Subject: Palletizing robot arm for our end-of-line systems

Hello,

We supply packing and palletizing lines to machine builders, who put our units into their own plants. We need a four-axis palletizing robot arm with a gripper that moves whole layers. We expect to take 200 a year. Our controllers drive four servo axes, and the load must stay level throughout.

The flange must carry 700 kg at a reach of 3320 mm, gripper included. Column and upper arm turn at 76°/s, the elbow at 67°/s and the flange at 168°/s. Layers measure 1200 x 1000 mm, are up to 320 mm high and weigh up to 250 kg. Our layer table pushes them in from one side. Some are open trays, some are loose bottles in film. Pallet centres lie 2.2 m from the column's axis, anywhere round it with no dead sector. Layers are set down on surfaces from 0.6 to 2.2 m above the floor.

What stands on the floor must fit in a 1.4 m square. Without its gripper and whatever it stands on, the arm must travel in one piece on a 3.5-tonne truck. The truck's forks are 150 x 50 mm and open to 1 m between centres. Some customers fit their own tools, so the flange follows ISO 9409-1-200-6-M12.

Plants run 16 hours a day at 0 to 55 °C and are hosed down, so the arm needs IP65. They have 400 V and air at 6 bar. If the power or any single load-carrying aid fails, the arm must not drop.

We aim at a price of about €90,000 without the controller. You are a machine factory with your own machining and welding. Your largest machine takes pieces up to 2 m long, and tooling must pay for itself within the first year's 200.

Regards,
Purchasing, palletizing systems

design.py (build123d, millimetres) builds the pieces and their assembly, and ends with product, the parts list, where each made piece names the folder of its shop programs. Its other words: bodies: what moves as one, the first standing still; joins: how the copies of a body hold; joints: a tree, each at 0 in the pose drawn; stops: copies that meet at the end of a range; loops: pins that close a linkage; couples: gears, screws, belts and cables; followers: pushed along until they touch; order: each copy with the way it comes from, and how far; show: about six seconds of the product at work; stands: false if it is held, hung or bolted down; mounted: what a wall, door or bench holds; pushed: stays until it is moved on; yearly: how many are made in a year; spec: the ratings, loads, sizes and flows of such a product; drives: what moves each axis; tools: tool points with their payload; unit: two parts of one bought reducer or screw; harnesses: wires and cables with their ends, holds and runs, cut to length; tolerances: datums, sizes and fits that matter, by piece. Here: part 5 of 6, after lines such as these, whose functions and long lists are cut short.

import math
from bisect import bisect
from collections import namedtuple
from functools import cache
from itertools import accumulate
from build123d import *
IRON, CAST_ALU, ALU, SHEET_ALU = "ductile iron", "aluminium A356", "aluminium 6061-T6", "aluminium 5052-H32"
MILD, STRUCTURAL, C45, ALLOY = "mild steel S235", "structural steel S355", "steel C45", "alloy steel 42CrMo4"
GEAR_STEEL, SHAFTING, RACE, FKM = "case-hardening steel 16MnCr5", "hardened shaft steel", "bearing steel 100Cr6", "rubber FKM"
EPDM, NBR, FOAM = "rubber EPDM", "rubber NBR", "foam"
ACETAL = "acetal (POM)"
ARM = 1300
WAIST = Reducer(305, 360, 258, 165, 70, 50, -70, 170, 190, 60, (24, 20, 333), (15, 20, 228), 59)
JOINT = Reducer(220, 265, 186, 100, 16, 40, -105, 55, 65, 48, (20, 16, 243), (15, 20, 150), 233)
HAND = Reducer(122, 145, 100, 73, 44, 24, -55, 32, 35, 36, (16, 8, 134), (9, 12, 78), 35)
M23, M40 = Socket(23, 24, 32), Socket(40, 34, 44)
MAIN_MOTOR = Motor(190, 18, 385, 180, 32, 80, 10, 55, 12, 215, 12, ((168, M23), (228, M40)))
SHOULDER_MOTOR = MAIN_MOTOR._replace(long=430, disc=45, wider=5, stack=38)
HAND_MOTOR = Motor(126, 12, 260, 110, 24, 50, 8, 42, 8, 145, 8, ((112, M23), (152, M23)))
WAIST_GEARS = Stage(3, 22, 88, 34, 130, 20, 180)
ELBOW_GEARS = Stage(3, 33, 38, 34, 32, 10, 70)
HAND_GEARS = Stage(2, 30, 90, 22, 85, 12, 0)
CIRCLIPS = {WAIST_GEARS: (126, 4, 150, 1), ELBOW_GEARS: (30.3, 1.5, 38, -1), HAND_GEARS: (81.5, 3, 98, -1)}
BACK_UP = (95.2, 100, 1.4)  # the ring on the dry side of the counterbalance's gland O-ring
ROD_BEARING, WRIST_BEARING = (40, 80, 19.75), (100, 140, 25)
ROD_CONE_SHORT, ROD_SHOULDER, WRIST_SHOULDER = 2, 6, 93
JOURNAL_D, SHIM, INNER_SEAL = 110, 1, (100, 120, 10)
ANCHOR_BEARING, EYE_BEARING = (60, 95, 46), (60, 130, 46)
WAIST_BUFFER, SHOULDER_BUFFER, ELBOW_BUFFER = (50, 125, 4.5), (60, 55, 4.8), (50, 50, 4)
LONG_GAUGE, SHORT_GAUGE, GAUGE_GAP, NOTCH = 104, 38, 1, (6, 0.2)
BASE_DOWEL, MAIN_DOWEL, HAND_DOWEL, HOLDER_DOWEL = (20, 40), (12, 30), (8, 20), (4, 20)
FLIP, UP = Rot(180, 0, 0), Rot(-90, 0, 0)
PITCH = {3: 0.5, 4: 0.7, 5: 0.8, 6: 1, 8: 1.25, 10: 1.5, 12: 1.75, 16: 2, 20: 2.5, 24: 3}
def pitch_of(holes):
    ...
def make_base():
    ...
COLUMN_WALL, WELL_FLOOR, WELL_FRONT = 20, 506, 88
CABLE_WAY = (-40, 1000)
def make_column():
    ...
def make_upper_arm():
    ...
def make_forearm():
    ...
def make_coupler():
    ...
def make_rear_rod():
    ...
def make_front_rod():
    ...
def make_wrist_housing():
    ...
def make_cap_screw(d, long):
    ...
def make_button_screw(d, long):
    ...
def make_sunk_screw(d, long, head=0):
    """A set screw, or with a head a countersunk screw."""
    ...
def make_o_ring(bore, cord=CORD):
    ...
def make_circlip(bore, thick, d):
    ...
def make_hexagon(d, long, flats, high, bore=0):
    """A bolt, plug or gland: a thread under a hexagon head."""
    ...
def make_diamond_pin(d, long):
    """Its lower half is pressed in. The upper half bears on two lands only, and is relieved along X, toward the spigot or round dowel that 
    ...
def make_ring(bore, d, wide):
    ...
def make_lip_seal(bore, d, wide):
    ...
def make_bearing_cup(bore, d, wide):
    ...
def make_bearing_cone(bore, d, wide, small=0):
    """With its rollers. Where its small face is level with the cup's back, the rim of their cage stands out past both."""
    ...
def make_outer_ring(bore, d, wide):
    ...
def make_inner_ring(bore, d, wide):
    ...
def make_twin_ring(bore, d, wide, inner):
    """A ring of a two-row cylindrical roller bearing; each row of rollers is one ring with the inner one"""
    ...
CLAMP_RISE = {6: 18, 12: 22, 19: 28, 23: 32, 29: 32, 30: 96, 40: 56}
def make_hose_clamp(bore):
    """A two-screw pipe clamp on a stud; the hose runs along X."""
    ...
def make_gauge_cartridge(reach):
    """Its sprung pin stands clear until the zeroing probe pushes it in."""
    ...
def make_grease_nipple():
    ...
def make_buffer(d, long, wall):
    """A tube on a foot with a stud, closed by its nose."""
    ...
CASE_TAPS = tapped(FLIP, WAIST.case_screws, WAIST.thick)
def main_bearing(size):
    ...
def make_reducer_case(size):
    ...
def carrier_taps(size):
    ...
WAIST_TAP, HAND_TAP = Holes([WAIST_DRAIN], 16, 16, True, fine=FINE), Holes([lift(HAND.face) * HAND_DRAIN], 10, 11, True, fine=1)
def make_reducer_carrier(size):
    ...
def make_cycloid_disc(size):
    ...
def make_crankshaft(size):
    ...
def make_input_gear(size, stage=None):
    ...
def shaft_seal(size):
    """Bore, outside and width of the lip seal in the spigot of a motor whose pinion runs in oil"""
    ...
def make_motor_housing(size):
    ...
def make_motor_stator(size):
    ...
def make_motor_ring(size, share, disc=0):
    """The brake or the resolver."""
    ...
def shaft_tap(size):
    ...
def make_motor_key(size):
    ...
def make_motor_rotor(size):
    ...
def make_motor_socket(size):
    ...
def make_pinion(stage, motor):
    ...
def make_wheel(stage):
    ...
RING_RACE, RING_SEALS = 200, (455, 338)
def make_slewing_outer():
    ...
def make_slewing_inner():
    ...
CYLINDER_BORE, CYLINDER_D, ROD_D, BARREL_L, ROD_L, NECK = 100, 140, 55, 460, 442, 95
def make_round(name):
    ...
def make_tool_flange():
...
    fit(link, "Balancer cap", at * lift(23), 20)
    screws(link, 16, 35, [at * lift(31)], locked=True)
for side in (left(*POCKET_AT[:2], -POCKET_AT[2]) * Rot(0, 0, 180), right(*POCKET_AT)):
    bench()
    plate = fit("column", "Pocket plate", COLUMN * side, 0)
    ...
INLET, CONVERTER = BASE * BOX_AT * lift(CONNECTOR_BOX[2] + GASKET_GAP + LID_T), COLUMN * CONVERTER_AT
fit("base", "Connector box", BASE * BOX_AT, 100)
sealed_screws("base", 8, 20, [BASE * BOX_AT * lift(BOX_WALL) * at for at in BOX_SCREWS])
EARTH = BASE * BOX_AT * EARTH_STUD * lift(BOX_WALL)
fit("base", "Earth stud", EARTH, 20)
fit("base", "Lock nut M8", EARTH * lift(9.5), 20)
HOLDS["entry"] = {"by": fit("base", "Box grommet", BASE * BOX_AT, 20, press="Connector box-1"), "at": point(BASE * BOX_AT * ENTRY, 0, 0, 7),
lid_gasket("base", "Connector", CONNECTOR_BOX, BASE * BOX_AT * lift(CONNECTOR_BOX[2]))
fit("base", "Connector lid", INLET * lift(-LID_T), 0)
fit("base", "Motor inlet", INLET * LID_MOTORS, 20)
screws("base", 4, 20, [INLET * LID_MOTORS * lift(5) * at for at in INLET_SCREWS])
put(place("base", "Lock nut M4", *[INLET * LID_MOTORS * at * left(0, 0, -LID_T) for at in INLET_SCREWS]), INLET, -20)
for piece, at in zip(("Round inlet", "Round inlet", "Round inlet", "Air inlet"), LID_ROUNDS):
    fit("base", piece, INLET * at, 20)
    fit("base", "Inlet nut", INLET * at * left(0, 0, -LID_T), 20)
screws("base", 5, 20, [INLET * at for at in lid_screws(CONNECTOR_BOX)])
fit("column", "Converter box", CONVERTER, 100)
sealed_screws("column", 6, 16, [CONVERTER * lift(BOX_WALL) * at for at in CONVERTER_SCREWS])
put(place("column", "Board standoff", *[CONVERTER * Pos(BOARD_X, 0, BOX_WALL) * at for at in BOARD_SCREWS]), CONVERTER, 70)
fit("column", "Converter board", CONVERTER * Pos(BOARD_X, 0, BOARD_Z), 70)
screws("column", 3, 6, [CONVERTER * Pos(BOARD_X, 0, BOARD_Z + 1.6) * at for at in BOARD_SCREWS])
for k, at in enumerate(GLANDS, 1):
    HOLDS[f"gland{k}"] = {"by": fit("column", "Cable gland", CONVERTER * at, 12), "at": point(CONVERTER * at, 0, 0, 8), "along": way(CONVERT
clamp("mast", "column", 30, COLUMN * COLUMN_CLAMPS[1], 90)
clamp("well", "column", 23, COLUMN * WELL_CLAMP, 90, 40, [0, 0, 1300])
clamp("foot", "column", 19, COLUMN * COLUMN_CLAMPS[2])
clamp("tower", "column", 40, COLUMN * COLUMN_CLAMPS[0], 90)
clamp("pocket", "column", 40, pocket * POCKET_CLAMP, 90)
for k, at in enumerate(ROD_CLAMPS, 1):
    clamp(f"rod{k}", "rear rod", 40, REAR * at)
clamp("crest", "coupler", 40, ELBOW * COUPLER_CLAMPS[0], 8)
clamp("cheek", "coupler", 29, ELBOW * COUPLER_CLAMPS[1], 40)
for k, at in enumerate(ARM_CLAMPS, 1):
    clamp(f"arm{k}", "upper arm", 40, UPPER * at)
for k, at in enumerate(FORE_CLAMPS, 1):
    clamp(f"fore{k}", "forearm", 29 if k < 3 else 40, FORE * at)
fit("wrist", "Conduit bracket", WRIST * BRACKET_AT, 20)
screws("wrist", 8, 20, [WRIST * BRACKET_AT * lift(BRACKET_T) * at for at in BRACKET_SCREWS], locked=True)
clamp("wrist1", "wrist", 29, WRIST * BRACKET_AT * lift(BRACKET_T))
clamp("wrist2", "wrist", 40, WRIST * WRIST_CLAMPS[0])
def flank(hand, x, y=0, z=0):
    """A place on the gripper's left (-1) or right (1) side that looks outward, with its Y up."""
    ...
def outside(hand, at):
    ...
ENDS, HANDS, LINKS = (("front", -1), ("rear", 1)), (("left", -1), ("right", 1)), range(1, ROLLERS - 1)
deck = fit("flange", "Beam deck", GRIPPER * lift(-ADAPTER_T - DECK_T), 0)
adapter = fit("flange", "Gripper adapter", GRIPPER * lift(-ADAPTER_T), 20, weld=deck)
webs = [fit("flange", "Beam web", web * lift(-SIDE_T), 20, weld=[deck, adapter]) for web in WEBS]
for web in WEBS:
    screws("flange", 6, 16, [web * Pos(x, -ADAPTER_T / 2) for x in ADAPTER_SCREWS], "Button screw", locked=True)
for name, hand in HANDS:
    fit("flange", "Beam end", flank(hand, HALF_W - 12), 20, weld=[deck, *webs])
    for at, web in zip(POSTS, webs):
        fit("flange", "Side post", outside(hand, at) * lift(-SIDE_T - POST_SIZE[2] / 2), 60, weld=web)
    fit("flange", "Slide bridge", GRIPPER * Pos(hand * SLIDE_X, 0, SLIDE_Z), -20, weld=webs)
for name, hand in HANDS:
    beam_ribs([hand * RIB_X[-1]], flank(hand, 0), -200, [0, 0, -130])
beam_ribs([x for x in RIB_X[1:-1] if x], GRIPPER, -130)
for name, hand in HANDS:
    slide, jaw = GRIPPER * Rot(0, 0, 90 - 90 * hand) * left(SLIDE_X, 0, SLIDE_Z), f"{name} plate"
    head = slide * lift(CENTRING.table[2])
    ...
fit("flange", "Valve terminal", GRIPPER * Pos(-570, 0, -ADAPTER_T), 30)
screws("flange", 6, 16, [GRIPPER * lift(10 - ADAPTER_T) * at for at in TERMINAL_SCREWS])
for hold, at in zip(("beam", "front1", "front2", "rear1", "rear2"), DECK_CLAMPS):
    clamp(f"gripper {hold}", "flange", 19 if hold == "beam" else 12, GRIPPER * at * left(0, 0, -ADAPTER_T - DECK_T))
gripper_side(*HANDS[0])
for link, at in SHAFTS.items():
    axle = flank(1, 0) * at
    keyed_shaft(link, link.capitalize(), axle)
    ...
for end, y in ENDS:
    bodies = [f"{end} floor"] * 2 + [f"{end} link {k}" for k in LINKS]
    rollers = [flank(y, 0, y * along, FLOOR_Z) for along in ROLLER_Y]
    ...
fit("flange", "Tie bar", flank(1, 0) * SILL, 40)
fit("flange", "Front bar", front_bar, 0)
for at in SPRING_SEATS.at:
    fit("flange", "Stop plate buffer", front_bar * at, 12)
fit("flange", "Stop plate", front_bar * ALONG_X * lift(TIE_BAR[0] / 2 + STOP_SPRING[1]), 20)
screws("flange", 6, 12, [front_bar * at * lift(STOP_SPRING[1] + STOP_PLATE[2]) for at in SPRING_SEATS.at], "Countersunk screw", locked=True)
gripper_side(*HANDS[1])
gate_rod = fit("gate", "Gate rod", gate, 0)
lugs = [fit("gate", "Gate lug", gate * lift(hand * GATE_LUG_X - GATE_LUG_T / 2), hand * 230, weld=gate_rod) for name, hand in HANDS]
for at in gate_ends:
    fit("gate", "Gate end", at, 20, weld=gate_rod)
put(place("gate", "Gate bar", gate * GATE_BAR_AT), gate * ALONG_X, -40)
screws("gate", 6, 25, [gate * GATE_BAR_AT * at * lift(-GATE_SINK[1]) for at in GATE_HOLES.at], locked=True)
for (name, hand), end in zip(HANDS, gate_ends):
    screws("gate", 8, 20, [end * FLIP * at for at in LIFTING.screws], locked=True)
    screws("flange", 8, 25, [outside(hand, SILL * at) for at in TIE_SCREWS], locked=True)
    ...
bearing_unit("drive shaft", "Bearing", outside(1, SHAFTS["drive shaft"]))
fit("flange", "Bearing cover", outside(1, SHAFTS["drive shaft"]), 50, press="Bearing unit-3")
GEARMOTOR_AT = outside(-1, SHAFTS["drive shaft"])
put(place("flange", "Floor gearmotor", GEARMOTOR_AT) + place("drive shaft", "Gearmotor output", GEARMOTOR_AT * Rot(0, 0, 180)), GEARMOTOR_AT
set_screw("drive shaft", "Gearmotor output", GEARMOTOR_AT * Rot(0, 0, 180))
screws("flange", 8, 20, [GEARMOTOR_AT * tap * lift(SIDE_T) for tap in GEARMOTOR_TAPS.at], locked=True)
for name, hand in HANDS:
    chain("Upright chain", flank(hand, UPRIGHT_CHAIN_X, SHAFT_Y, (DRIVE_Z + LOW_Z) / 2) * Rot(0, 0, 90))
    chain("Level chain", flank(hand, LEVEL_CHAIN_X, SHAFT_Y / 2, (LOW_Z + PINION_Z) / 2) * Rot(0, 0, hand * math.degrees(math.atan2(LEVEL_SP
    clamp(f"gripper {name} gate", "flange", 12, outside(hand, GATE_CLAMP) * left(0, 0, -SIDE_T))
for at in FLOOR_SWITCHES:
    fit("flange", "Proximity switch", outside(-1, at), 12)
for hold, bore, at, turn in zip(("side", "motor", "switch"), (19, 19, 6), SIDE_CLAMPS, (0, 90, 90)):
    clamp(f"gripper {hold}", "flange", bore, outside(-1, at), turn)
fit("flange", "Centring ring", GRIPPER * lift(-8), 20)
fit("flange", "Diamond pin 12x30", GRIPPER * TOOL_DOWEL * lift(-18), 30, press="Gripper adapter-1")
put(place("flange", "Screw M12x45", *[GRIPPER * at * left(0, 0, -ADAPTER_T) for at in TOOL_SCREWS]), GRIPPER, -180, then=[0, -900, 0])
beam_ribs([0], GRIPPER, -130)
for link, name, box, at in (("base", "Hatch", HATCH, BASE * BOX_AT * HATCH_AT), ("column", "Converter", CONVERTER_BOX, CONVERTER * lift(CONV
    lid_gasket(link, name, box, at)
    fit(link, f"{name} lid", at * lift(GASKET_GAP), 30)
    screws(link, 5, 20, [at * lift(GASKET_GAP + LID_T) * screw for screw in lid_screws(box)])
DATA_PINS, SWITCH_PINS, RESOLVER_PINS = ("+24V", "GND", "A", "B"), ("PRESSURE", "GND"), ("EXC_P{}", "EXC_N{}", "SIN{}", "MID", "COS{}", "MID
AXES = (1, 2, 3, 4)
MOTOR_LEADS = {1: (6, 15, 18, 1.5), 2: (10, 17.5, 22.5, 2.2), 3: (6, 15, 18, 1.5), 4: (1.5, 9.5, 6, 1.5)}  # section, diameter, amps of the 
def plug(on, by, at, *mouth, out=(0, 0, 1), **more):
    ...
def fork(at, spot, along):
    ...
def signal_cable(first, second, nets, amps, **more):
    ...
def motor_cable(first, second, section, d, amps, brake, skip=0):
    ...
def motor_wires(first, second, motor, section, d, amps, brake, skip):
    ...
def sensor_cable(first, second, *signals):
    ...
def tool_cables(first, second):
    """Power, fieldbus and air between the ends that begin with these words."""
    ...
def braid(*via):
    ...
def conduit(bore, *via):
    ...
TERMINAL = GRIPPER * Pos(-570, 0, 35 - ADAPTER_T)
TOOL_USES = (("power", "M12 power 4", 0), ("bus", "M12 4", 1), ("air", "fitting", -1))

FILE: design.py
ARM_HARNESS = {
    "name": "Arm", "after": "Screw M12x45-1",
    "ends": {"motors": plug("Connector lid-1", "heavy-duty 25", INLET * LID_MOTORS, 0, 0, -8, out=(0, 0, -1), drawn="Motor inlet-1", amps=40, fitted_in_place=True),
             "data": plug("Connector lid-1", "M23 4", INLET * LID_ROUNDS[0], 0, 0, -12, out=(0, 0, -1), drawn="Round inlet-1", keyed="insert", fitted_in_place=True),
             "base power": plug("Connector lid-1", "M23 4", INLET * LID_ROUNDS[1], 0, 0, -12, out=(0, 0, -1), drawn="Round inlet-2", keyed="insert", fitted_in_place=True),
             "base bus": plug("Connector lid-1", "M23 4", INLET * LID_ROUNDS[2], 0, 0, -12, out=(0, 0, -1), drawn="Round inlet-3", keyed="insert", fitted_in_place=True),
             "base air": plug("Air inlet-1", "fitting", INLET * LID_ROUNDS[3], 0, 0, -12, out=(0, 0, -1)),
             "earth": plug("Earth stud-1", "ring M8", EARTH, 0, 0, 8, out=(0, 1, 0), row=way(EARTH)),
             "jackets": {"by": "strip", "body": "column", **fork(COLUMN, (0, 1165, 0), (0, 1, 0))},
             **{f"ring {use}": plug("Slip ring stator-1", by, UNION, 28 * k, -UNION_R - 2, UNION_PLUGS, out=(0, -1, 0), fitted_in_place=True) for use, by, k in TOOL_USES},
             **{f"J{k}": {"board": "Converter board-1", "ref": f"J{k}", "keyed": "in line with its gland", "fitted_in_place": True} for k in range(1, 6)},
             **{name: plug(*socket, keyed="insert", fitted_in_place=True) for name, socket in SOCKETS.items()}},
    "holds": {**{name: hold for name, hold in HOLDS.items() if not name.startswith(("gripper", "saddle", "gland6"))},
              "box": fork(BASE, (480, 0, 156), (-1, 0, 0)), "top": fork(COLUMN, (0, 1195, 0), (0, 1, 0)), "brim": fork(COLUMN, (WELL_FRONT - CLAMP_RISE[23], 780, 80), (0, -1, 0)),
              "glands": fork(COLUMN, (-478, 572, 262), (-0.3, 0, -1)), "window": fork(COLUMN, (*CABLE_WAY, -175), (0, 0.15, -1)), "elbow": fork(ELBOW, (-165, 486, -263), (1, -0.25, 0))},
    "runs": [["motors", 159, "box"], ["earth", 290, point(EARTH, 0, 110, 60), "motors"], ["data", 172, "box"], ["base power", 162, "box"], ["base bus", 162, "box"], ["base air", 164, "box"],
             {"via": ["box", 28, "entry", 182, "base", 1300, point(BASE, 70, 0, 118), point(BASE, 0, 0, 260), point(BASE, 0, 0, 540), point(BASE, 0, 0, 900), "mast", 45, "jackets", 30, "top"], "cover": "sleeve"},
             braid("top", 720, point(COLUMN, -30, 1300, -40), point(COLUMN, 20, 1370, 20), point(COLUMN, 70, 1290, 85), point(COLUMN, 52, 1050, 80), "well", 60, "brim"),
             braid("brim", 470, point(COLUMN, 45, 680, 160), point(COLUMN, -40, 650, 258), "foot", 310, point(COLUMN, -400, 585, 318), "glands"),
             ["brim", 480, point(COLUMN, -40, 690, 130), point(COLUMN, -170, 770, 135), point(COLUMN, -250, 820, 115), "A1 resolver"],
             ["top", 745, point(COLUMN, -130, 1320, 40), point(COLUMN, -270, 1170, 90), point(COLUMN, -290, 950, 118), "A1 power"],
             *[["glands", 115 + 5 * (k - 3) ** 2, f"gland{k}", 78, f"J{k}"] for k in range(1, 6)],
             braid("top", 660, point(COLUMN, -100, 1300, -10), point(COLUMN, -195, 1190, 0), point(COLUMN, -140, 1040, -10), point(COLUMN, -55, 995, -100), "window"),
             ["window", 420, point(COLUMN, 60, 1030, -265), "A2 resolver"], ["window", 415, point(COLUMN, 70, 1030, -305), "A2 power"],
             conduit(29, "window", 305, point(COLUMN, -120, 1065, -285), "tower", 495, point(COLUMN, -130, 1400, -262), "rod1", 381, "rod2", 381, "rod3", 670, point(REAR, ARM, 20, -112), "crest", 52, "elbow"),
             ["elbow", 310, point(ELBOW, -90, 360, -300), "A3 resolver"], ["elbow", 300, point(ELBOW, -100, 370, -350), "A3 power"],
             conduit(21, "elbow", 258, "cheek", 980, point(ELBOW, 250, 170, -270), point(ELBOW, 230, -60, -330), point(ELBOW, 110, -230, -220), "fore1", 574, "fore2", 500, point(WRIST, 0, 40, -225), "wrist1"),
             ["wrist1", 245, point(WRIST, 245, 22, -150), "A4 resolver"], ["wrist1", 250, point(WRIST, 245, 38, -155), "A4 power"],
             conduit(29, "brim", 650, point(COLUMN, 70, 650, 180), point(COLUMN, 70, 585, 330), point(COLUMN, 85, 576, 450), "pocket", 945, point(COLUMN, 480, 780, 520), "arm1", 436, "arm2",
                     1170, point(UPPER, 1290, -120, 500), point(FORE, 380, 10, 290), "fore3", 382, "fore4", 500, point(WRIST, 0, 20, 235), "wrist2"),
             *[["wrist2", 280, f"ring {use}"] for use, by, k in TOOL_USES]],
    "wires": [["PE", "motors.25", "earth.1", "10 mm2 green-yellow"], *[wire for axis in AXES for wire in motor_wires("motors", "jackets", f"A{axis} power", *MOTOR_LEADS[axis], 6 * axis - 6)]],
    "cables": [*[motor_cable("jackets", f"A{axis} power", *MOTOR_LEADS[axis], 6 * axis - 6) for axis in AXES],
               *[signal_cable(f"J{axis + 1}", f"A{axis} resolver", [pin.format(axis) for pin in RESOLVER_PINS], 0.05) for axis in AXES], signal_cable("J1", "data", DATA_PINS, 0.3, d=6.2),
               *tool_cables("base", "ring")],
}
PRESSURE_HARNESS = {
    "name": "Pressure switch", "after": "Screw M12x45-1",
    "ends": {"J6": {"board": "Converter board-1", "ref": "J6", "keyed": "in line with its gland", "fitted_in_place": True}, "switch": plug("Pressure switch-1", "lead", manifold * SWITCH_PORT, 0, 0, 62)},
    "holds": {name: HOLDS[name] for name in ("saddle", "gland6")},
    "runs": [["switch", 325, point(saddle, -15, 92, 220), point(saddle, -85, 40, 100), "saddle", 520, point(COLUMN, -470, 740, 425), point(COLUMN, -490, 645, 300), "gland6", 78, "J6"]],
    "cables": [signal_cable("J6", "switch", SWITCH_PINS, 0.01, d=6.2)]}
TOOL_HARNESS = {
    "name": "Tool", "after": "Screw M12x45-1",
    "ends": {**{f"ring {use}": plug("Slip ring rotor-1", "lead", Pos(point(UNION)), 0, 11 * k, TUBE_END, out=(0, 0, -1)) for use, by, k in TOOL_USES},
             **{f"terminal {use}": plug("Valve terminal-1", by, TERMINAL, 75, 28 * k, 0, out=(1, 0, 0), fitted_in_place=True) for use, by, k in TOOL_USES}},
    "holds": {"tube": fork(GRIPPER, (0, 0, 130), (0, 0, -1)), "beam": HOLDS["gripper beam"], "deck": fork(GRIPPER, (-250, 0, -55), (-1, 0, 0.15))},
    "runs": [*[[f"ring {use}", 97, "tube"] for use, by, k in TOOL_USES], braid("tube", 345, point(GRIPPER, -8, 0, 0), point(GRIPPER, -60, 0, -55), "beam", 71, "deck"), *[["deck", 265, f"terminal {use}"] for use, by, k in TOOL_USES]],
    "cables": tool_cables("ring", "terminal")}
FLOOR_HARNESS = {
    "name": "Floor", "after": "Screw M12x45-1",
    "ends": {**{name: plug("Valve terminal-1", by, TERMINAL, -75, y, 14, out=(-1, 0, 0), keyed="by its label") for name, by, y in (("inverter", "M17 6", -10), ("counter", "M12 4", -45), ("input1", "M12 4", -78), ("input2", "M12 4", 70))},
             "motor": plug("Floor gearmotor-1", "M17 6", GEARMOTOR_AT, -70, -200, 92, out=(-1, 0, 0)), "encoder": plug("Floor gearmotor-1", "M12 4", GEARMOTOR_AT, -70, -280, 92, out=(-1, 0, 0)),
             **{name: plug(f"Proximity switch-{k}", "M12 4", outside(-1, at), 0, 0, 36, exit=[0, 0, 1]) for k, (name, at) in enumerate(zip(("shut", "open"), FLOOR_SWITCHES), 1)}},
    "holds": {name: HOLDS[f"gripper {hold}"] for name, hold in (("side", "side"), ("front", "motor"), ("rear", "switch"))},
    "runs": [*[[end, 325, point(GRIPPER, -778, -125, -20), "side"] for end in ("inverter", "counter", "input1")], braid("side", 320, "front"),
             ["front", 290, point(GRIPPER, -820, -470, -370), "motor"], ["front", 400, point(GRIPPER, -830, -450, -440), "encoder"], ["front", 420, "shut"], ["input2", 680, point(GRIPPER, -770, 140, -10), "rear", 415, "open"]],
    "cables": [motor_cable("inverter", "motor", 1, 9.5, 1.5, 0.6), sensor_cable("counter", "encoder", "A", "B"), sensor_cable("input1", "shut", "OUT"), sensor_cable("input2", "open", "OUT")]}


def slide_harness(name, slide, valves, ports, holds, *runs):
    """Two hoses and the end switches' cable, each from its place on the terminal through the holds to its place on the slide."""
    uses = ("out", "fitting", -16), ("in", "fitting", 0), ("switches", "M8 4", 16)
    first, *middle, last = runs
    return {"name": name, "after": "Screw M12x45-1",
            "ends": {f"{end} {use}": plug(on, by, at, x, 0, 0, keyed="by its label") for end, on, at in (("terminal", "Valve terminal-1", valves), (name, slide, ports)) for use, by, x in uses},
            "holds": holds, "runs": [*[[f"terminal {use}", *first] for use, by, x in uses], *middle, *[[*last, f"{name} {use}"] for use, by, x in uses]],
            "cables": [*[{"kind": "PU hose 6x4", "d": 6, "from": f"terminal {use}", "to": f"{name} {use}"} for use in ("out", "in")], sensor_cable("terminal switches", f"{name} switches", "OUT", "IN")]}


def gripper_holds(*names):
    return {name: HOLDS[f"gripper {name}"] for name in names}


VALVES, PLATE_PORTS = TERMINAL * GRIPPER.inverse() * flank(1, 75), {hand: flank(-hand, CENTRING.body[0] / 2 - SLIDE_X, 0, SLIDE_Z - CENTRING.body[2] / 2) for name, hand in HANDS}
GATE_PORTS = {hand: GRIPPER * Pos(hand * (HALF_W - LIFTING.body[2] / 2), GATE_AT.position.X, GATE_AT.position.Y + LIFTING.body[0] / 2) * Rot(0, 0, 90) for name, hand in HANDS}
HARNESSES = [
    ARM_HARNESS, PRESSURE_HARNESS, TOOL_HARNESS, FLOOR_HARNESS,
    slide_harness("left plate", "Air slide-1", VALVES * Pos(-72, -14), PLATE_PORTS[-1], {"window": fork(GRIPPER, (-350, -60, -80), (0, 0.3, -1))}, [180, "window"], ["window", 195]),
    slide_harness("right plate", "Air slide-2", VALVES * Pos(-72, 16), PLATE_PORTS[1], gripper_holds("front1", "front2"),
                  [420, point(GRIPPER, -290, -115, -40), "front1"], braid("front1", 420, "front2"), ["front2", 330, point(GRIPPER, 375, -80, -115)]),
    slide_harness("left gate", "Gate slide-1", TERMINAL * Pos(-48, 100, 12) * UP, GATE_PORTS[-1], gripper_holds("left gate"), [330, point(GRIPPER, -665, 240, -5), "left gate"], ["left gate", 190]),
    slide_harness("right gate", "Gate slide-2", VALVES * Pos(72, 0), GATE_PORTS[1], gripper_holds("rear1", "rear2", "right gate"),
                  [420, point(GRIPPER, -290, 115, -40), "rear1"], braid("rear1", 475, "rear2", 585, point(GRIPPER, 530, 115, -40), point(GRIPPER, 650, 200, -2), "right gate"), ["right gate", 190])]

def copies(piece, shape):
    return [at * shape for at in PLACES[piece]]


if __name__ == "__main__":
    assembly = Compound(children=[
        *copies("Pedestal top", make_plate("Pedestal top")),  # Pedestal top
        *copies("Pedestal foot", make_plate("Pedestal foot")),  # Pedestal foot
        *copies("Pedestal leg", make_tube(TUBE, TUBE, LEG_L)),  # Pedestal leg
        *copies("Pedestal rail", make_tube(TUBE, TUBE, RAIL_L)),  # Pedestal rail
        *copies("Pedestal brace", make_pedestal_brace()),  # Pedestal brace
        *copies("Base", make_base()),  # Base
        *copies("Column", make_column()),  # Column
        *copies("Upper arm", make_upper_arm()),  # Upper arm
        *copies("Forearm", make_forearm()),  # Forearm
        *copies("Coupler", make_coupler()),  # Coupler
        *copies("Rear rod", make_rear_rod()),  # Rear rod
        *copies("Front rod", make_front_rod()),  # Front rod
        *copies("Wrist housing", make_wrist_housing()),  # Wrist housing
        *copies("Fork pocket", make_fork_pocket()),  # Fork pocket
        *copies("Stop dog", make_stop_dog()),  # Stop dog
        *copies("Dog keeper", make_plate("Dog keeper")),  # Dog keeper
        *copies("Stop block", make_stop_block()),  # Stop block
        *copies("Converter board", make_converter_board()),  # Converter board
        *copies("Tie bar", make_tie_bar()),  # Tie bar
        *copies("Front bar", make_front_bar()),  # Front bar
        *copies("Stop plate", make_plate("Stop plate")),  # Stop plate
        *copies("Guide ledge", make_guide_ledge()),  # Guide ledge
        *copies("Jack block", make_jack_block()),  # Jack block
        *copies("Outer guide", make_plate("Outer guide")),  # Outer guide
        *copies("Inner guide", make_plate("Inner guide")),  # Inner guide
        *copies("Rack pad", make_plate("Rack pad")),  # Rack pad
        *copies("Front driver", make_plate("Front driver")),  # Front driver
        *copies("Rear driver", make_plate("Rear driver")),  # Rear driver
        *copies("Gate rod", make_gate_rod()),  # Gate rod
        *copies("Gate bar", make_gate_bar()),  # Gate bar
        *copies("Gate lug", make_plate("Gate lug")),  # Gate lug
        *copies("Gate end", make_plate("Gate end")),  # Gate end
        *copies("Near drum", make_drum(-1)),  # Near drum
        *copies("Far drum", make_drum(1)),  # Far drum
        *copies("Drum top", make_plate("Drum top")),  # Drum top
        *copies("Pocket plate", make_plate("Pocket plate")),  # Pocket plate
        *copies("Pocket gusset", make_plate("Pocket gusset")),  # Pocket gusset
        *copies("Connector box", make_box(CONNECTOR_BOX)),  # Connector box
        *copies("Connector lid", make_plate("Connector lid")),  # Connector lid
        *copies("Connector gasket", make_plate("Connector gasket")),  # Connector gasket
        *copies("Converter box", make_box(CONVERTER_BOX)),  # Converter box
        *copies("Converter lid", make_plate("Converter lid")),  # Converter lid
        *copies("Converter gasket", make_plate("Converter gasket")),  # Converter gasket
        *copies("Hatch lid", make_plate("Hatch lid")),  # Hatch lid
        *copies("Hatch gasket", make_plate("Hatch gasket")),  # Hatch gasket
        *copies("Gauge holder", make_plate("Gauge holder")),  # Gauge holder
        *copies("Conduit bracket", make_plate("Conduit bracket")),  # Conduit bracket
        *copies("Waist pinion", make_pinion(WAIST_GEARS, MAIN_MOTOR)),  # Waist pinion
        *copies("Waist wheel", make_wheel(WAIST_GEARS)),  # Waist wheel
        *copies("Elbow pinion", make_pinion(ELBOW_GEARS, MAIN_MOTOR)),  # Elbow pinion
        *copies("Elbow wheel", make_wheel(ELBOW_GEARS)),  # Elbow wheel
        *copies("Wrist pinion", make_pinion(HAND_GEARS, HAND_MOTOR)),  # Wrist pinion
        *copies("Wrist wheel", make_wheel(HAND_GEARS)),  # Wrist wheel
        *copies("Waist cable tube", make_round("Waist cable tube")),  # Waist cable tube
        *copies("Wrist cable tube", make_round("Wrist cable tube")),  # Wrist cable tube
        *copies("Tool flange", make_tool_flange()),  # Tool flange
        *copies("Wrist journal", make_round("Wrist journal")),  # Wrist journal
        *copies("Rod pin", make_round("Rod pin")),  # Rod pin
        *copies("Rod pin cap", make_round("Rod pin cap")),  # Rod pin cap
        *copies("Seal sleeve", make_round("Seal sleeve")),  # Seal sleeve
        *copies("Cone spacer", make_round("Cone spacer")),  # Cone spacer
        *copies("Stop pin", make_round("Stop pin")),  # Stop pin
        *copies("Balancer pin", make_round("Balancer pin")),  # Balancer pin
        *copies("Balancer cap", make_round("Balancer cap")),  # Balancer cap
        *copies("Balancer barrel", make_round("Balancer barrel")),  # Balancer barrel
        *copies("Balancer bottom", make_round("Balancer bottom")),  # Balancer bottom
        *copies("Waist stop pin", make_round("Waist stop pin")),  # Waist stop pin
        *copies("Centring ring", make_round("Centring ring")),  # Centring ring
        *copies("Crank pin cap", make_round("Crank pin cap")),  # Crank pin cap
        *copies("Balancer gland", make_round("Balancer gland")),  # Balancer gland
        *copies("Balancer piston", make_round("Balancer piston")),  # Balancer piston
        *copies("Balancer rod", make_round("Balancer rod")),  # Balancer rod
        *copies("Balancer eye", make_plate("Balancer eye")),  # Balancer eye
        *copies("Anchor eye", make_plate("Anchor eye")),  # Anchor eye
        *copies("Balancer manifold", make_plate("Balancer manifold")),  # Balancer manifold
        *copies("Balancer saddle", make_plate("Balancer saddle")),  # Balancer saddle
        *copies("Saddle cap", make_plate("Saddle cap")),  # Saddle cap
        *copies("Gripper adapter", make_plate("Gripper adapter")),  # Gripper adapter
        *copies("Beam web", make_plate("Beam web")),  # Beam web
        *copies("Beam deck", make_plate("Beam deck")),  # Beam deck
        *copies("Beam end", make_plate("Beam end")),  # Beam end
        *copies("Beam rib", make_plate("Beam rib")),  # Beam rib
        *copies("Side post", make_side_post()),  # Side post
        *copies("Slide bridge", make_plate("Slide bridge")),  # Slide bridge
        *copies("Gripper side", make_plate("Gripper side")),  # Gripper side
        *copies("Centring head", make_plate("Centring head")),  # Centring head
        *copies("Centring arm", make_plate("Centring arm")),  # Centring arm
        *copies("Centring plate", make_plate("Centring plate")),  # Centring plate
        *copies("Waist reducer case", make_reducer_case(WAIST)),  # Waist reducer case
        *copies("Waist reducer carrier", make_reducer_carrier(WAIST)),  # Waist reducer carrier
        *copies("Waist cycloid disc", make_cycloid_disc(WAIST)),  # Waist cycloid disc
        *copies("Waist crankshaft", make_crankshaft(WAIST)),  # Waist crankshaft
        *copies("Waist main bearing outer ring", make_outer_ring(*main_bearing(WAIST))),  # Waist main bearing outer ring
        *copies("Waist main bearing inner ring", make_inner_ring(*main_bearing(WAIST))),  # Waist main bearing inner ring
        *copies("Waist output seal", make_lip_seal(2 * WAIST.hub - 2, main_bearing(WAIST)[1], 10)),  # Waist output seal
        *copies("Arm reducer case", make_reducer_case(JOINT)),  # Arm reducer case
        *copies("Arm reducer carrier", make_reducer_carrier(JOINT)),  # Arm reducer carrier
        *copies("Arm cycloid disc", make_cycloid_disc(JOINT)),  # Arm cycloid disc
        *copies("Arm crankshaft", make_crankshaft(JOINT)),  # Arm crankshaft
        *copies("Arm main bearing outer ring", make_outer_ring(*main_bearing(JOINT))),  # Arm main bearing outer ring
        *copies("Arm main bearing inner ring", make_inner_ring(*main_bearing(JOINT))),  # Arm main bearing inner ring
        *copies("Arm output seal", make_lip_seal(2 * JOINT.hub - 2, main_bearing(JOINT)[1], 10)),  # Arm output seal
        *copies("Wrist reducer case", make_reducer_case(HAND)),  # Wrist reducer case
        *copies("Wrist reducer carrier", make_reducer_carrier(HAND)),  # Wrist reducer carrier
        *copies("Wrist cycloid disc", make_cycloid_disc(HAND)),  # Wrist cycloid disc
        *copies("Wrist crankshaft", make_crankshaft(HAND)),  # Wrist crankshaft
        *copies("Wrist main bearing outer ring", make_outer_ring(*main_bearing(HAND))),  # Wrist main bearing outer ring
        *copies("Wrist main bearing inner ring", make_inner_ring(*main_bearing(HAND))),  # Wrist main bearing inner ring
        *copies("Wrist output seal", make_lip_seal(2 * HAND.hub - 2, main_bearing(HAND)[1], 10)),  # Wrist output seal
        *copies("Waist centre gear", make_input_gear(WAIST, WAIST_GEARS)),  # Waist centre gear
        *copies("Shoulder input gear", make_input_gear(JOINT)),  # Shoulder input gear
        *copies("Elbow input gear", make_input_gear(JOINT, ELBOW_GEARS)),  # Elbow input gear
        *copies("Wrist centre gear", make_input_gear(HAND, HAND_GEARS)),  # Wrist centre gear
        *copies("Main motor housing", make_motor_housing(MAIN_MOTOR)),  # Main motor housing
        *copies("Main motor stator", make_motor_stator(MAIN_MOTOR)),  # Main motor stator
        *copies("Main motor rotor", make_motor_rotor(MAIN_MOTOR)),  # Main motor rotor
        *copies("Main motor brake", make_motor_ring(MAIN_MOTOR, 0.12)),  # Main motor brake
        *copies("Main motor resolver", make_motor_ring(MAIN_MOTOR, 0.05)),  # Main motor resolver
        *copies("Main motor bearing", make_ring(MAIN_MOTOR.shaft + 8.04, 2 * MAIN_MOTOR.shaft + 8, 16)),  # Main motor bearing
        *copies("Main motor shaft seal", make_lip_seal(*shaft_seal(MAIN_MOTOR))),  # Main motor shaft seal
        *copies("Main motor key", make_motor_key(MAIN_MOTOR)),  # Main motor key
        *copies("Main motor resolver socket", make_motor_socket(M23)),  # Main motor resolver socket
        *copies("Main motor power socket", make_motor_socket(M40)),  # Main motor power socket
        *copies("Shoulder motor housing", make_motor_housing(SHOULDER_MOTOR)),  # Shoulder motor housing
        *copies("Shoulder motor stator", make_motor_stator(SHOULDER_MOTOR)),  # Shoulder motor stator
        *copies("Shoulder motor rotor", make_motor_rotor(SHOULDER_MOTOR)),  # Shoulder motor rotor
        *copies("Shoulder motor brake", make_motor_ring(SHOULDER_MOTOR, 0.12, SHOULDER_MOTOR.disc)),  # Shoulder motor brake
        *copies("Shoulder motor resolver", make_motor_ring(SHOULDER_MOTOR, 0.05)),  # Shoulder motor resolver
        *copies("Shoulder motor bearing", make_ring(SHOULDER_MOTOR.shaft + 8.04, 2 * SHOULDER_MOTOR.shaft + 8, 16)),  # Shoulder motor bearing
        *copies("Shoulder motor resolver socket", make_motor_socket(M23)),  # Shoulder motor resolver socket
        *copies("Shoulder motor power socket", make_motor_socket(M40)),  # Shoulder motor power socket
        *copies("Wrist motor housing", make_motor_housing(HAND_MOTOR)),  # Wrist motor housing
        *copies("Wrist motor stator", make_motor_stator(HAND_MOTOR)),  # Wrist motor stator
        *copies("Wrist motor rotor", make_motor_rotor(HAND_MOTOR)),  # Wrist motor rotor
        *copies("Wrist motor brake", make_motor_ring(HAND_MOTOR, 0.12)),  # Wrist motor brake
        *copies("Wrist motor resolver", make_motor_ring(HAND_MOTOR, 0.05)),  # Wrist motor resolver
        *copies("Wrist motor bearing", make_ring(HAND_MOTOR.shaft + 8.04, 2 * HAND_MOTOR.shaft + 8, 16)),  # Wrist motor bearing
        *copies("Wrist motor shaft seal", make_lip_seal(*shaft_seal(HAND_MOTOR))),  # Wrist motor shaft seal
        *copies("Wrist motor key", make_motor_key(HAND_MOTOR)),  # Wrist motor key
        *copies("Wrist motor resolver socket", make_motor_socket(M23)),  # Wrist motor resolver socket
        *copies("Wrist motor power socket", make_motor_socket(M23)),  # Wrist motor power socket
        *copies("Coupler bearing seal", make_lip_seal(2 * RING_RACE - 1.5, 2 * RING_RACE + 24, 8)),  # Coupler bearing seal
        *copies("Coupler bearing outer ring", make_slewing_outer()),  # Coupler bearing outer ring
        *copies("Coupler bearing inner ring", make_slewing_inner()),  # Coupler bearing inner ring
        *copies("Rod bearing cup", make_bearing_cup(*ROD_BEARING)),  # Rod bearing cup
        *copies("Rod bearing cone", make_bearing_cone(*ROD_BEARING, ROD_CONE_SHORT)),  # Rod bearing cone
        *copies("Wrist bearing cup", make_bearing_cup(*WRIST_BEARING)),  # Wrist bearing cup
        *copies("Wrist bearing cone", make_bearing_cone(*WRIST_BEARING)),  # Wrist bearing cone
        *copies("Pilot bearing outer ring", make_outer_ring(25, 52, 15)),  # Pilot bearing outer ring
        *copies("Pilot bearing inner ring", make_inner_ring(25, 52, 15)),  # Pilot bearing inner ring
        *copies("Eye bearing outer ring", make_outer_ring(*EYE_BEARING)),  # Eye bearing outer ring
        *copies("Eye bearing inner ring", make_inner_ring(*EYE_BEARING)),  # Eye bearing inner ring
        *copies("Anchor bearing outer ring", make_twin_ring(*ANCHOR_BEARING, False)),  # Anchor bearing outer ring
        *copies("Anchor bearing inner ring", make_twin_ring(*ANCHOR_BEARING, True)),  # Anchor bearing inner ring
        *copies("Rod seal", make_lip_seal(50, 80, 8)),  # Rod seal
        *copies("Wrist seal", make_lip_seal(110, 140, 12)),  # Wrist seal
        *copies("Wrist inner seal", make_lip_seal(*INNER_SEAL)),  # Wrist inner seal
        *copies("Grease nipple", make_grease_nipple()),  # Grease nipple
        *copies("Input seal", make_lip_seal(55, 80, 10)),  # Input seal
        *copies("Tube seal", make_lip_seal(70, 90, 10)),  # Tube seal
        *copies("Piston seal", make_ring(88, CYLINDER_BORE + 1.8, 12)),  # Piston seal
        *copies("Piston rod seal", make_ring(ROD_D - 1.8, 65, 12)),  # Piston rod seal
        *copies("O-ring 50x3", make_o_ring(50, 3)),  # O-ring 50x3
        *copies("O-ring 65x3", make_o_ring(65, 3)),  # O-ring 65x3
        *copies("O-ring 95x3", make_o_ring(95, 3)),  # O-ring 95x3
        *copies("O-ring 111x2", make_o_ring(111, 2)),  # O-ring 111x2
        *copies("O-ring 181x2", make_o_ring(181, 2)),  # O-ring 181x2
        *copies("O-ring 239x3", make_o_ring(239, 3)),  # O-ring 239x3
        *copies("O-ring 338x3", make_o_ring(338, 3)),  # O-ring 338x3
        *copies("O-ring 411x3", make_o_ring(411, 3)),  # O-ring 411x3
        *copies("O-ring 435x3", make_o_ring(435, 3)),  # O-ring 435x3
        *copies("O-ring 455x3", make_o_ring(455, 3)),  # O-ring 455x3
        *copies("O-ring 605x3", make_o_ring(605, 3)),  # O-ring 605x3
        *copies("Back-up ring", make_ring(*BACK_UP)),  # Back-up ring
        *copies("Piston rod wiper", make_ring(ROD_D - 1.2, 65, 5)),  # Piston rod wiper
        *copies("Bonded seal M6", make_ring(6.7, 11, 1)),  # Bonded seal M6
        *copies("Bonded seal M8", make_ring(8.7, 14, 1)),  # Bonded seal M8
        *copies("Bonded seal M12", make_ring(12.7, 18, 1.5)),  # Bonded seal M12
        *copies("Bonded seal M16", make_ring(16.7, 24, 1.5)),  # Bonded seal M16
        *copies("Bonded seal M27", make_ring(27.7, 36, 2)),  # Bonded seal M27
        *copies("Lid spacer", make_ring(5.3, 10, GASKET_GAP)),  # Lid spacer
        *copies("Circlip 130", make_circlip(*CIRCLIPS[WAIST_GEARS][:3])),  # Circlip 130
        *copies("Circlip 32", make_circlip(*CIRCLIPS[ELBOW_GEARS][:3])),  # Circlip 32
        *copies("Circlip 85", make_circlip(*CIRCLIPS[HAND_GEARS][:3])),  # Circlip 85
        *copies("Bore circlip 130", make_circlip(116, 4, 134)),  # Bore circlip 130
        *copies("Bore circlip 95", make_circlip(84, 3, 98.5)),  # Bore circlip 95
        *copies("Wrist bearing shim", make_ring(100.2, 120, SHIM)),  # Wrist bearing shim
        *copies("Waist stop buffer", make_ring(59, 80, 41)),  # Waist stop buffer
        *copies("Breather", make_hexagon(8, 8, 13, 10)),  # Breather
        *copies("Box grommet", make_box_grommet()),  # Box grommet
        *copies("Earth stud", make_earth_stud()),  # Earth stud
        *copies("Lock nut M8", make_hexagon(8, 0, 13, 9.2, 8)),  # Lock nut M8
        *copies("Lock nut M4", make_hexagon(4, 0, 7, 5, 4)),  # Lock nut M4
        *copies("Nut M6", make_hexagon(6, 0, 10, 5.2, 6)),  # Nut M6
        *copies("Washer M24", make_ring(25, 44, 4)),  # Washer M24
        *copies("Set screw M5x5, thread lock", make_sunk_screw(5, 5)),  # Set screw M5x5, thread lock
        *copies("Set screw M6x8, thread lock", make_sunk_screw(6, 8)),  # Set screw M6x8, thread lock
        *copies("Countersunk screw M16x35, thread lock", make_sunk_screw(16, 35, 33.6)),  # Countersunk screw M16x35, thread lock
        *copies("Countersunk screw M6x12, thread lock", make_sunk_screw(6, 12, 13.44)),  # Countersunk screw M6x12, thread lock
        *copies("Accumulator", make_accumulator()),  # Accumulator
        *copies("Gas valve cap", make_valve_cap()),  # Gas valve cap
        *copies("Pressure gauge", make_pressure_gauge()),  # Pressure gauge
        *copies("Pressure switch", make_pressure_switch()),  # Pressure switch
        *copies("Fill coupling", make_test_coupling()),  # Fill coupling
        *copies("Saddle liner", make_ring(VESSEL_D, VESSEL_D + 2 * LINER, SADDLE_T)),  # Saddle liner
        *copies("Oil plug", make_hexagon(16, 12, 24, 9)),  # Oil plug
        *copies("Drain plug", make_sunk_screw(10, 8)),  # Drain plug
        *copies("Long gauge cartridge", make_gauge_cartridge(LONG_GAUGE)),  # Long gauge cartridge
        *copies("Short gauge cartridge", make_gauge_cartridge(SHORT_GAUGE)),  # Short gauge cartridge
        *copies("Slip ring stator", make_union_stator()),  # Slip ring stator
        *copies("Slip ring rotor", make_union_rotor()),  # Slip ring rotor
        *copies("Waist crash buffer", make_buffer(*WAIST_BUFFER)),  # Waist crash buffer
        *copies("Shoulder crash buffer", make_buffer(*SHOULDER_BUFFER)),  # Shoulder crash buffer
        *copies("Elbow crash buffer", make_buffer(*ELBOW_BUFFER)),  # Elbow crash buffer
        *copies("Hose clamp 6", make_hose_clamp(6)),  # Hose clamp 6
        *copies("Hose clamp 12", make_hose_clamp(12)),  # Hose clamp 12
        *copies("Hose clamp 19", make_hose_clamp(19)),  # Hose clamp 19
        *copies("Hose clamp 23", make_hose_clamp(23)),  # Hose clamp 23
        *copies("Hose clamp 29", make_hose_clamp(29)),  # Hose clamp 29
        *copies("Hose clamp 30", make_hose_clamp(30)),  # Hose clamp 30
        *copies("Hose clamp 40", make_hose_clamp(40)),  # Hose clamp 40
        *copies("Cable gland", make_hexagon(16, 6, 20, 20, 6.8)),  # Cable gland
        *copies("Board standoff", make_standoff()),  # Board standoff
        *copies("Motor inlet", make_motor_inlet()),  # Motor inlet
        *copies("Round inlet", make_round_inlet()),  # Round inlet

        *copies("Air inlet", make_hexagon(20, 12, 24, 16, 8)),  # Air inlet
        *copies("Inlet nut", make_hexagon(20, 1, 24, 3, 20)),  # Inlet nut
        *copies("Washer M12", make_ring(13, 37, 3)),  # Washer M12
        *copies("Washer M8", make_ring(8.4, 30, 2)),  # Washer M8
        *copies("Dowel 4x20", make_ring(0, *HOLDER_DOWEL)),  # Dowel 4x20
        *copies("Dowel 20x40", make_ring(0, *BASE_DOWEL)),  # Dowel 20x40
        *copies("Diamond pin 4x20", make_diamond_pin(*HOLDER_DOWEL)),  # Diamond pin 4x20
        *copies("Diamond pin 8x20", make_diamond_pin(*HAND_DOWEL)),  # Diamond pin 8x20
        *copies("Diamond pin 12x30", make_diamond_pin(*MAIN_DOWEL)),  # Diamond pin 12x30
        *copies("Diamond pin 20x40", make_diamond_pin(*BASE_DOWEL)),  # Diamond pin 20x40
        *copies("Shaft key", make_shaft_key()),  # Shaft key
        *copies("Drive shaft", make_shaft("Drive shaft")),  # Drive shaft
        *copies("Low shaft", make_shaft("Low shaft")),  # Low shaft
        *copies("Pinion shaft", make_shaft("Pinion shaft")),  # Pinion shaft
        *copies("Sprocket", make_sprocket()),  # Sprocket
        *copies("Upright chain", make_chain(DRIVE_Z - LOW_Z)),  # Upright chain
        *copies("Level chain", make_chain(LEVEL_SPAN.length)),  # Level chain
        *copies("Floor rack", make_rack()),  # Floor rack
        *copies("Rack pinion", make_rack_pinion()),  # Rack pinion
        *copies("Roller", make_roller()),  # Roller
        *copies("Curtain link", make_curtain_link()),  # Curtain link
        *copies("Hollow pin", make_hollow_pin()),  # Hollow pin
        *copies("Bearing unit", make_bearing_unit("Bearing insert")),  # Bearing unit
        *copies("Bearing insert", make_bearing_insert("Bearing insert")),  # Bearing insert
        *copies("Twin bearing unit", make_bearing_unit("Twin bearing insert")),  # Twin bearing unit
        *copies("Twin bearing insert", make_bearing_insert("Twin bearing insert")),  # Twin bearing insert
        *copies("Bearing cover", make_bearing_cover()),  # Bearing cover
        *copies("Floor gearmotor", make_gearmotor()),  # Floor gearmotor
        *copies("Gearmotor output", make_gearmotor_output()),  # Gearmotor output
        *copies("Air slide", make_air_slide(CENTRING)),  # Air slide
        *copies("Air slide table", make_air_slide_table(CENTRING)),  # Air slide table
        *copies("Gate slide", make_air_slide(LIFTING)),  # Gate slide
        *copies("Gate slide table", make_air_slide_table(LIFTING)),  # Gate slide table
        *copies("Proximity switch", make_proximity_switch()),  # Proximity switch
        *copies("Stop plate buffer", make_stop_spring()),  # Stop plate buffer
        *copies("Clamp lever", make_clamp_lever()),  # Clamp lever
        *copies("Valve terminal", make_valve_terminal()),  # Valve terminal
        *copies("Bolt M20x55, thread lock", make_hexagon(20, 55, 30, 12.5)),  # Bolt M20x55, thread lock
        *copies("Bolt M24x70", make_hexagon(24, 70, 36, 15)),  # Bolt M24x70
        *copies("Jack screw M6x50", make_hexagon(6, 50, 10, 4)),  # Jack screw M6x50
        *copies("Button screw M5x30, thread lock", make_button_screw(5, 30)),  # Button screw M5x30, thread lock
        *copies("Button screw M6x16, thread lock", make_button_screw(6, 16)),  # Button screw M6x16, thread lock
        *copies("Screw M3x6", make_cap_screw(3, 6)),  # Screw M3x6
        *copies("Screw M4x20", make_cap_screw(4, 20)),  # Screw M4x20
        *copies("Screw M5x20", make_cap_screw(5, 20)),  # Screw M5x20
        *copies("Screw M6x12, thread lock", make_cap_screw(6, 12)),  # Screw M6x12, thread lock
        *copies("Screw M6x16", make_cap_screw(6, 16)),  # Screw M6x16
        *copies("Screw M6x25, thread lock", make_cap_screw(6, 25)),  # Screw M6x25, thread lock
        *copies("Screw M6x30, thread lock", make_cap_screw(6, 30)),  # Screw M6x30, thread lock
        *copies("Screw M8x16, thread lock", make_cap_screw(8, 16)),  # Screw M8x16, thread lock
        *copies("Screw M8x20", make_cap_screw(8, 20)),  # Screw M8x20
        *copies("Screw M8x20, thread lock", make_cap_screw(8, 20)),  # Screw M8x20, thread lock
        *copies("Screw M8x25", make_cap_screw(8, 25)),  # Screw M8x25
        *copies("Screw M8x25, thread lock", make_cap_screw(8, 25)),  # Screw M8x25, thread lock
        *copies("Screw M8x30", make_cap_screw(8, 30)),  # Screw M8x30
        *copies("Screw M8x30, thread lock", make_cap_screw(8, 30)),  # Screw M8x30, thread lock
        *copies("Screw M8x40", make_cap_screw(8, 40)),  # Screw M8x40
        *copies("Screw M8x55, thread lock", make_cap_screw(8, 55)),  # Screw M8x55, thread lock
        *copies("Screw M10x35", make_cap_screw(10, 35)),  # Screw M10x35
        *copies("Screw M10x60", make_cap_screw(10, 60)),  # Screw M10x60
        *copies("Screw M12x20, thread lock", make_cap_screw(12, 20)),  # Screw M12x20, thread lock
        *copies("Screw M12x25, thread lock", make_cap_screw(12, 25)),  # Screw M12x25, thread lock
        *copies("Screw M12x30, thread lock", make_cap_screw(12, 30)),  # Screw M12x30, thread lock
        *copies("Screw M12x35", make_cap_screw(12, 35)),  # Screw M12x35
        *copies("Screw M12x45", make_cap_screw(12, 45)),  # Screw M12x45
        *copies("Screw M12x60", make_cap_screw(12, 60)),  # Screw M12x60
        *copies("Screw M12x150, thread lock", make_cap_screw(12, 150)),  # Screw M12x150, thread lock
        *copies("Screw M16x35, thread lock", make_cap_screw(16, 35)),  # Screw M16x35, thread lock
        *copies("Screw M16x45, thread lock", make_cap_screw(16, 45)),  # Screw M16x45, thread lock
        *copies("Screw M16x70", make_cap_screw(16, 70)),  # Screw M16x70
        *copies("Screw M16x160", make_cap_screw(16, 160)),  # Screw M16x160
        *copies("Screw M20x50, thread lock", make_cap_screw(20, 50)),  # Screw M20x50, thread lock
        *copies("Screw M20x80", make_cap_screw(20, 80)),  # Screw M20x80
        *copies("Screw M20x90", make_cap_screw(20, 90)),  # Screw M20x90
        *copies("Screw M20x280", make_cap_screw(20, 280)),  # Screw M20x280
    ])


def made(folder, material, finish):
    return {"folder": folder, "material": material, "finish": finish}


def bought(name, material, finish, grams, *tapped_holes):
    return {"bought": name, "material": material, "finish": finish, "grams": grams, **({"threads": tapped_holes} if tapped_holes else {})}


def threads(*groups):
    return [{"male": False, "d": holes.d, "pitch": pitch_of(holes), "from": point(at), "to": point(at, 0, 0, -holes.deep)} for holes in groups for at in holes.at]


def stud(d, long, pitch=None, top=0):
    return {"male": True, "d": d, "pitch": pitch or PITCH[d], "from": [0, 0, top], "to": [0, 0, top - long]}


ORANGE, BLACK, GREY, WHITE, GREEN = "#f26a12 paint", "#17161a paint", "#b4b2b0 paint", "#ecebe8 paint", "#7fd0b0 plastic"
STEEL, BLACKENED, RUBBER = "bright steel", "blackened steel", "black rubber"
MAIN_SERVO = "AC servomotor 400 V 11 kW 18 A, 48 N m at 2200 rpm, 140 N m peak, 3000 rpm at most, with 24 V 110 N m brake, resolver and shaft seal"
SHOULDER_SERVO = "AC servomotor 400 V 13.8 kW 22.5 A, 60 N m at 2200 rpm, 210 N m peak, 3000 rpm at most, with 24 V 180 N m twin-disc brake and resolver"
HAND_SERVO = "AC servomotor 400 V 3.5 kW, 12 N m, 36 N m peak, 3000 rpm, with 24 V 18 N m brake, resolver and shaft seal"
WAIST_REDUCER = "hollow cycloidal reducer 59:1, rated 20000 N m, with main bearings"
JOINT_REDUCER = "two-stage cycloidal reducer 233:1, rated 14000 N m, with main bearings"
HAND_REDUCER = "hollow cycloidal reducer 35:1, rated 1500 N m, with main bearings"
SLEWING_RING = "oil-tight crossed roller bearing 326 x 560 x 48, bolted"
TWIN_ROLLERS = "sealed two-row full-complement cylindrical roller bearing NNF 5012, 60 x 95 x 46, static rating 212 kN"
ACCUMULATOR = "bladder accumulator 6 litres, 330 bar, nitrogen, with burst disc"
SLIP_RING = "slip ring with rotary air union: 4 rings 400 V 10 A, 4 screened fieldbus rings, 1 air passage 10 bar, IP65, hub 70"
RACK_SET = "rack and pinion set, module 2, 24 teeth"
FLANGE_UNIT, TWIN_UNIT = "oval flanged ball bearing unit KFL005, shaft 25", "oval flanged housing with two ball bearings, shaft 25"
AIR_SLIDE = "twin rodless air cylinder 2 x 40 x 80 with roller guide for 600 N m and two end switches, 1500 N at 6 bar"
GATE_SLIDE = "rodless air cylinder 25 x 320 with ball guide and two end switches, 295 N at 6 bar"
GEARMOTOR = "geared motor 400 V 0.55 kW, hollow shaft 25, flange, 30 N m at 170 rpm, with brake and encoder"

product = {
    "name": "Four-axis palletizing robot arm, 700 kg, with pedestal and layer gripper",
    "yearly": 200,
    "pieces": {
        "Pedestal top": made("pedestal_top", MILD, GREY),
        "Pedestal foot": made("pedestal_foot", MILD, GREY),
        "Pedestal leg": made("pedestal_leg", MILD, GREY),
        "Pedestal rail": made("pedestal_rail", MILD, GREY),
        "Pedestal brace": made("pedestal_brace", MILD, GREY),
        "Base": made("base", IRON, ORANGE),
        "Column": made("column", IRON, ORANGE),
        "Upper arm": made("upper_arm", IRON, ORANGE),
        "Forearm": made("forearm", CAST_ALU, BLACK),
        "Coupler": made("coupler", IRON, ORANGE),
        "Rear rod": made("rear_rod", IRON, ORANGE),
        "Front rod": made("front_rod", IRON, ORANGE),
        "Wrist housing": made("wrist_housing", CAST_ALU, ORANGE),
        "Fork pocket": made("fork_pocket", MILD, "zinc steel"),
        "Stop dog": made("stop_dog", ALLOY, BLACKENED),
        "Dog keeper": made("dog_keeper", STRUCTURAL, BLACKENED),
        "Stop block": made("stop_block", C45, ORANGE),
        "Converter board": made("converter_board", "FR4", "green plastic"),
        "Tie bar": made("tie_bar", ALU, WHITE),
        "Front bar": made("front_bar", ALU, WHITE),
        "Stop plate": made("stop_plate", SHEET_ALU, "aluminium"),
        "Guide ledge": made("guide_ledge", MILD, "zinc steel"),
        "Jack block": made("jack_block", MILD, "zinc steel"),
        "Outer guide": made("outer_guide", ACETAL, GREEN),
        "Inner guide": made("inner_guide", ACETAL, GREEN),
        "Rack pad": made("rack_pad", ACETAL, GREEN),
        "Front driver": made("front_driver", MILD, "zinc steel"),
        "Rear driver": made("rear_driver", MILD, "zinc steel"),
        "Gate rod": made("gate_rod", MILD, WHITE),
        "Gate bar": made("gate_bar", ALU, "aluminium"),
        "Gate lug": made("gate_lug", MILD, WHITE),
        "Gate end": made("gate_end", MILD, WHITE),
        "Near drum": made("near_drum", MILD, BLACK),
        "Far drum": made("far_drum", MILD, BLACK),
        "Drum top": made("drum_top", MILD, BLACK),
        "Pocket plate": made("pocket_plate", STRUCTURAL, "zinc steel"),
        "Pocket gusset": made("pocket_gusset", STRUCTURAL, "zinc steel"),
        "Connector box": made("connector_box", CAST_ALU, BLACK),
        "Connector lid": made("connector_lid", SHEET_ALU, BLACK),
        "Connector gasket": made("connector_gasket", FOAM, RUBBER),
        "Converter box": made("converter_box", CAST_ALU, BLACK),
        "Converter lid": made("converter_lid", SHEET_ALU, BLACK),
        "Converter gasket": made("converter_gasket", FOAM, RUBBER),
        "Hatch lid": made("hatch_lid", SHEET_ALU, BLACK),
        "Hatch gasket": made("hatch_gasket", FOAM, RUBBER),
        "Gauge holder": made("gauge_holder", MILD, ORANGE),
        "Conduit bracket": made("conduit_bracket", MILD, BLACK),
        "Waist pinion": made("waist_pinion", GEAR_STEEL, STEEL),
        "Waist wheel": made("waist_wheel", GEAR_STEEL, STEEL),
        "Elbow pinion": made("elbow_pinion", GEAR_STEEL, STEEL),
        "Elbow wheel": made("elbow_wheel", GEAR_STEEL, STEEL),
        "Wrist pinion": made("wrist_pinion", GEAR_STEEL, STEEL),
        "Wrist wheel": made("wrist_wheel", GEAR_STEEL, STEEL),
        "Waist cable tube": made("waist_cable_tube", STRUCTURAL, BLACKENED),
        "Wrist cable tube": made("wrist_cable_tube", STRUCTURAL, BLACKENED),
        "Tool flange": made("tool_flange", C45, ORANGE),
        "Wrist journal": made("wrist_journal", ALLOY, ORANGE),
        "Rod pin": made("rod_pin", ALLOY, ORANGE),
        "Rod pin cap": made("rod_pin_cap", C45, ORANGE),
        "Seal sleeve": made("seal_sleeve", ALLOY, STEEL),
        "Cone spacer": made("cone_spacer", C45, STEEL),
        "Stop pin": made("stop_pin", ALLOY, BLACKENED),
        "Balancer pin": made("balancer_pin", ALLOY, STEEL),
        "Balancer cap": made("balancer_cap", C45, "zinc steel"),
        "Balancer barrel": made("balancer_barrel", STRUCTURAL, BLACK),
        "Balancer bottom": made("balancer_bottom", STRUCTURAL, BLACK),
        "Waist stop pin": made("waist_stop_pin", ALLOY, BLACKENED),
        "Centring ring": made("centring_ring", C45, BLACKENED),
        "Crank pin cap": made("crank_pin_cap", C45, "zinc steel"),
        "Balancer gland": made("balancer_gland", IRON, BLACK),
        "Balancer piston": made("balancer_piston", IRON, STEEL),
        "Balancer rod": made("balancer_rod", STRUCTURAL, "chrome"),
        "Balancer eye": made("balancer_eye", STRUCTURAL, BLACK),
        "Anchor eye": made("anchor_eye", STRUCTURAL, BLACK),
        "Balancer manifold": made("balancer_manifold", STRUCTURAL, BLACK),
        "Balancer saddle": made("balancer_saddle", STRUCTURAL, BLACK),
        "Saddle cap": made("saddle_cap", STRUCTURAL, BLACK),
        "Gripper adapter": made("gripper_adapter", MILD, WHITE),
        "Beam web": made("beam_web", MILD, WHITE),
        "Beam deck": made("beam_deck", MILD, WHITE),
        "Beam end": made("beam_end", MILD, WHITE),
        "Beam rib": made("beam_rib", SHEET_ALU, "aluminium"),
        "Side post": made("side_post", MILD, WHITE),
        "Slide bridge": made("slide_bridge", MILD, WHITE),
        "Gripper side": made("gripper_side", MILD, WHITE),
        "Centring head": made("centring_head", MILD, WHITE),
        "Centring arm": made("centring_arm", MILD, WHITE),
        "Centring plate": made("centring_plate", MILD, WHITE),
        "Waist reducer case": bought(WAIST_REDUCER, IRON, ORANGE, 110000, *threads(CASE_TAPS)),
        "Waist reducer carrier": bought(WAIST_REDUCER, IRON, BLACKENED, 230000, *threads(WAIST_TAP)),
        "Waist cycloid disc": bought(WAIST_REDUCER, RACE, STEEL, 42000),
        "Waist crankshaft": bought(WAIST_REDUCER, GEAR_STEEL, STEEL, 8300),
        "Waist main bearing outer ring": bought(WAIST_REDUCER, RACE, STEEL, 5600),
        "Waist main bearing inner ring": bought(WAIST_REDUCER, RACE, STEEL, 12000),
        "Waist output seal": bought(WAIST_REDUCER, FKM, RUBBER, 550),
        "Arm reducer case": bought(JOINT_REDUCER, IRON, ORANGE, 44000),
        "Arm reducer carrier": bought(JOINT_REDUCER, IRON, BLACKENED, 80000, *threads(carrier_taps(JOINT))),
        "Arm cycloid disc": bought(JOINT_REDUCER, RACE, STEEL, 17000),
        "Arm crankshaft": bought(JOINT_REDUCER, GEAR_STEEL, STEEL, 3400),
        "Arm main bearing outer ring": bought(JOINT_REDUCER, RACE, STEEL, 1900),
        "Arm main bearing inner ring": bought(JOINT_REDUCER, RACE, STEEL, 4200),
        "Arm output seal": bought(JOINT_REDUCER, FKM, RUBBER, 320),
        "Wrist reducer case": bought(HAND_REDUCER, IRON, ORANGE, 8700),
        "Wrist reducer carrier": bought(HAND_REDUCER, IRON, BLACKENED, 10000, *threads(carrier_taps(HAND), HAND_TAP)),
        "Wrist cycloid disc": bought(HAND_REDUCER, RACE, STEEL, 1900),
        "Wrist crankshaft": bought(HAND_REDUCER, GEAR_STEEL, STEEL, 340),
        "Wrist main bearing outer ring": bought(HAND_REDUCER, RACE, STEEL, 290),
        "Wrist main bearing inner ring": bought(HAND_REDUCER, RACE, STEEL, 630),
        "Wrist output seal": bought(HAND_REDUCER, FKM, RUBBER, 120),
        "Waist centre gear": bought(WAIST_REDUCER, GEAR_STEEL, STEEL, 11000),
        "Shoulder input gear": bought(JOINT_REDUCER, GEAR_STEEL, STEEL, 1850),
        "Elbow input gear": bought(JOINT_REDUCER, GEAR_STEEL, STEEL, 1500),
        "Wrist centre gear": bought(HAND_REDUCER, GEAR_STEEL, STEEL, 1600),
        "Main motor housing": bought(MAIN_SERVO, CAST_ALU, BLACK, 14000),
        "Main motor stator": bought(MAIN_SERVO, "electrical steel M270-35A", "copper", 16000),
        "Main motor rotor": bought(MAIN_SERVO, ALLOY, STEEL, 12000, *threads(shaft_tap(MAIN_MOTOR))),
        "Main motor brake": bought(MAIN_SERVO, C45, BLACKENED, 3900),
        "Main motor resolver": bought(MAIN_SERVO, ALU, "aluminium", 560),
        "Main motor bearing": bought(MAIN_SERVO, RACE, STEEL, 350),
        "Main motor shaft seal": bought(MAIN_SERVO, FKM, RUBBER, 14),
        "Main motor key": bought("parallel key DIN 6885 A 10 x 8 x 70", C45, STEEL, 43),
        "Main motor resolver socket": bought(MAIN_SERVO, "zinc", "nickel", 120),
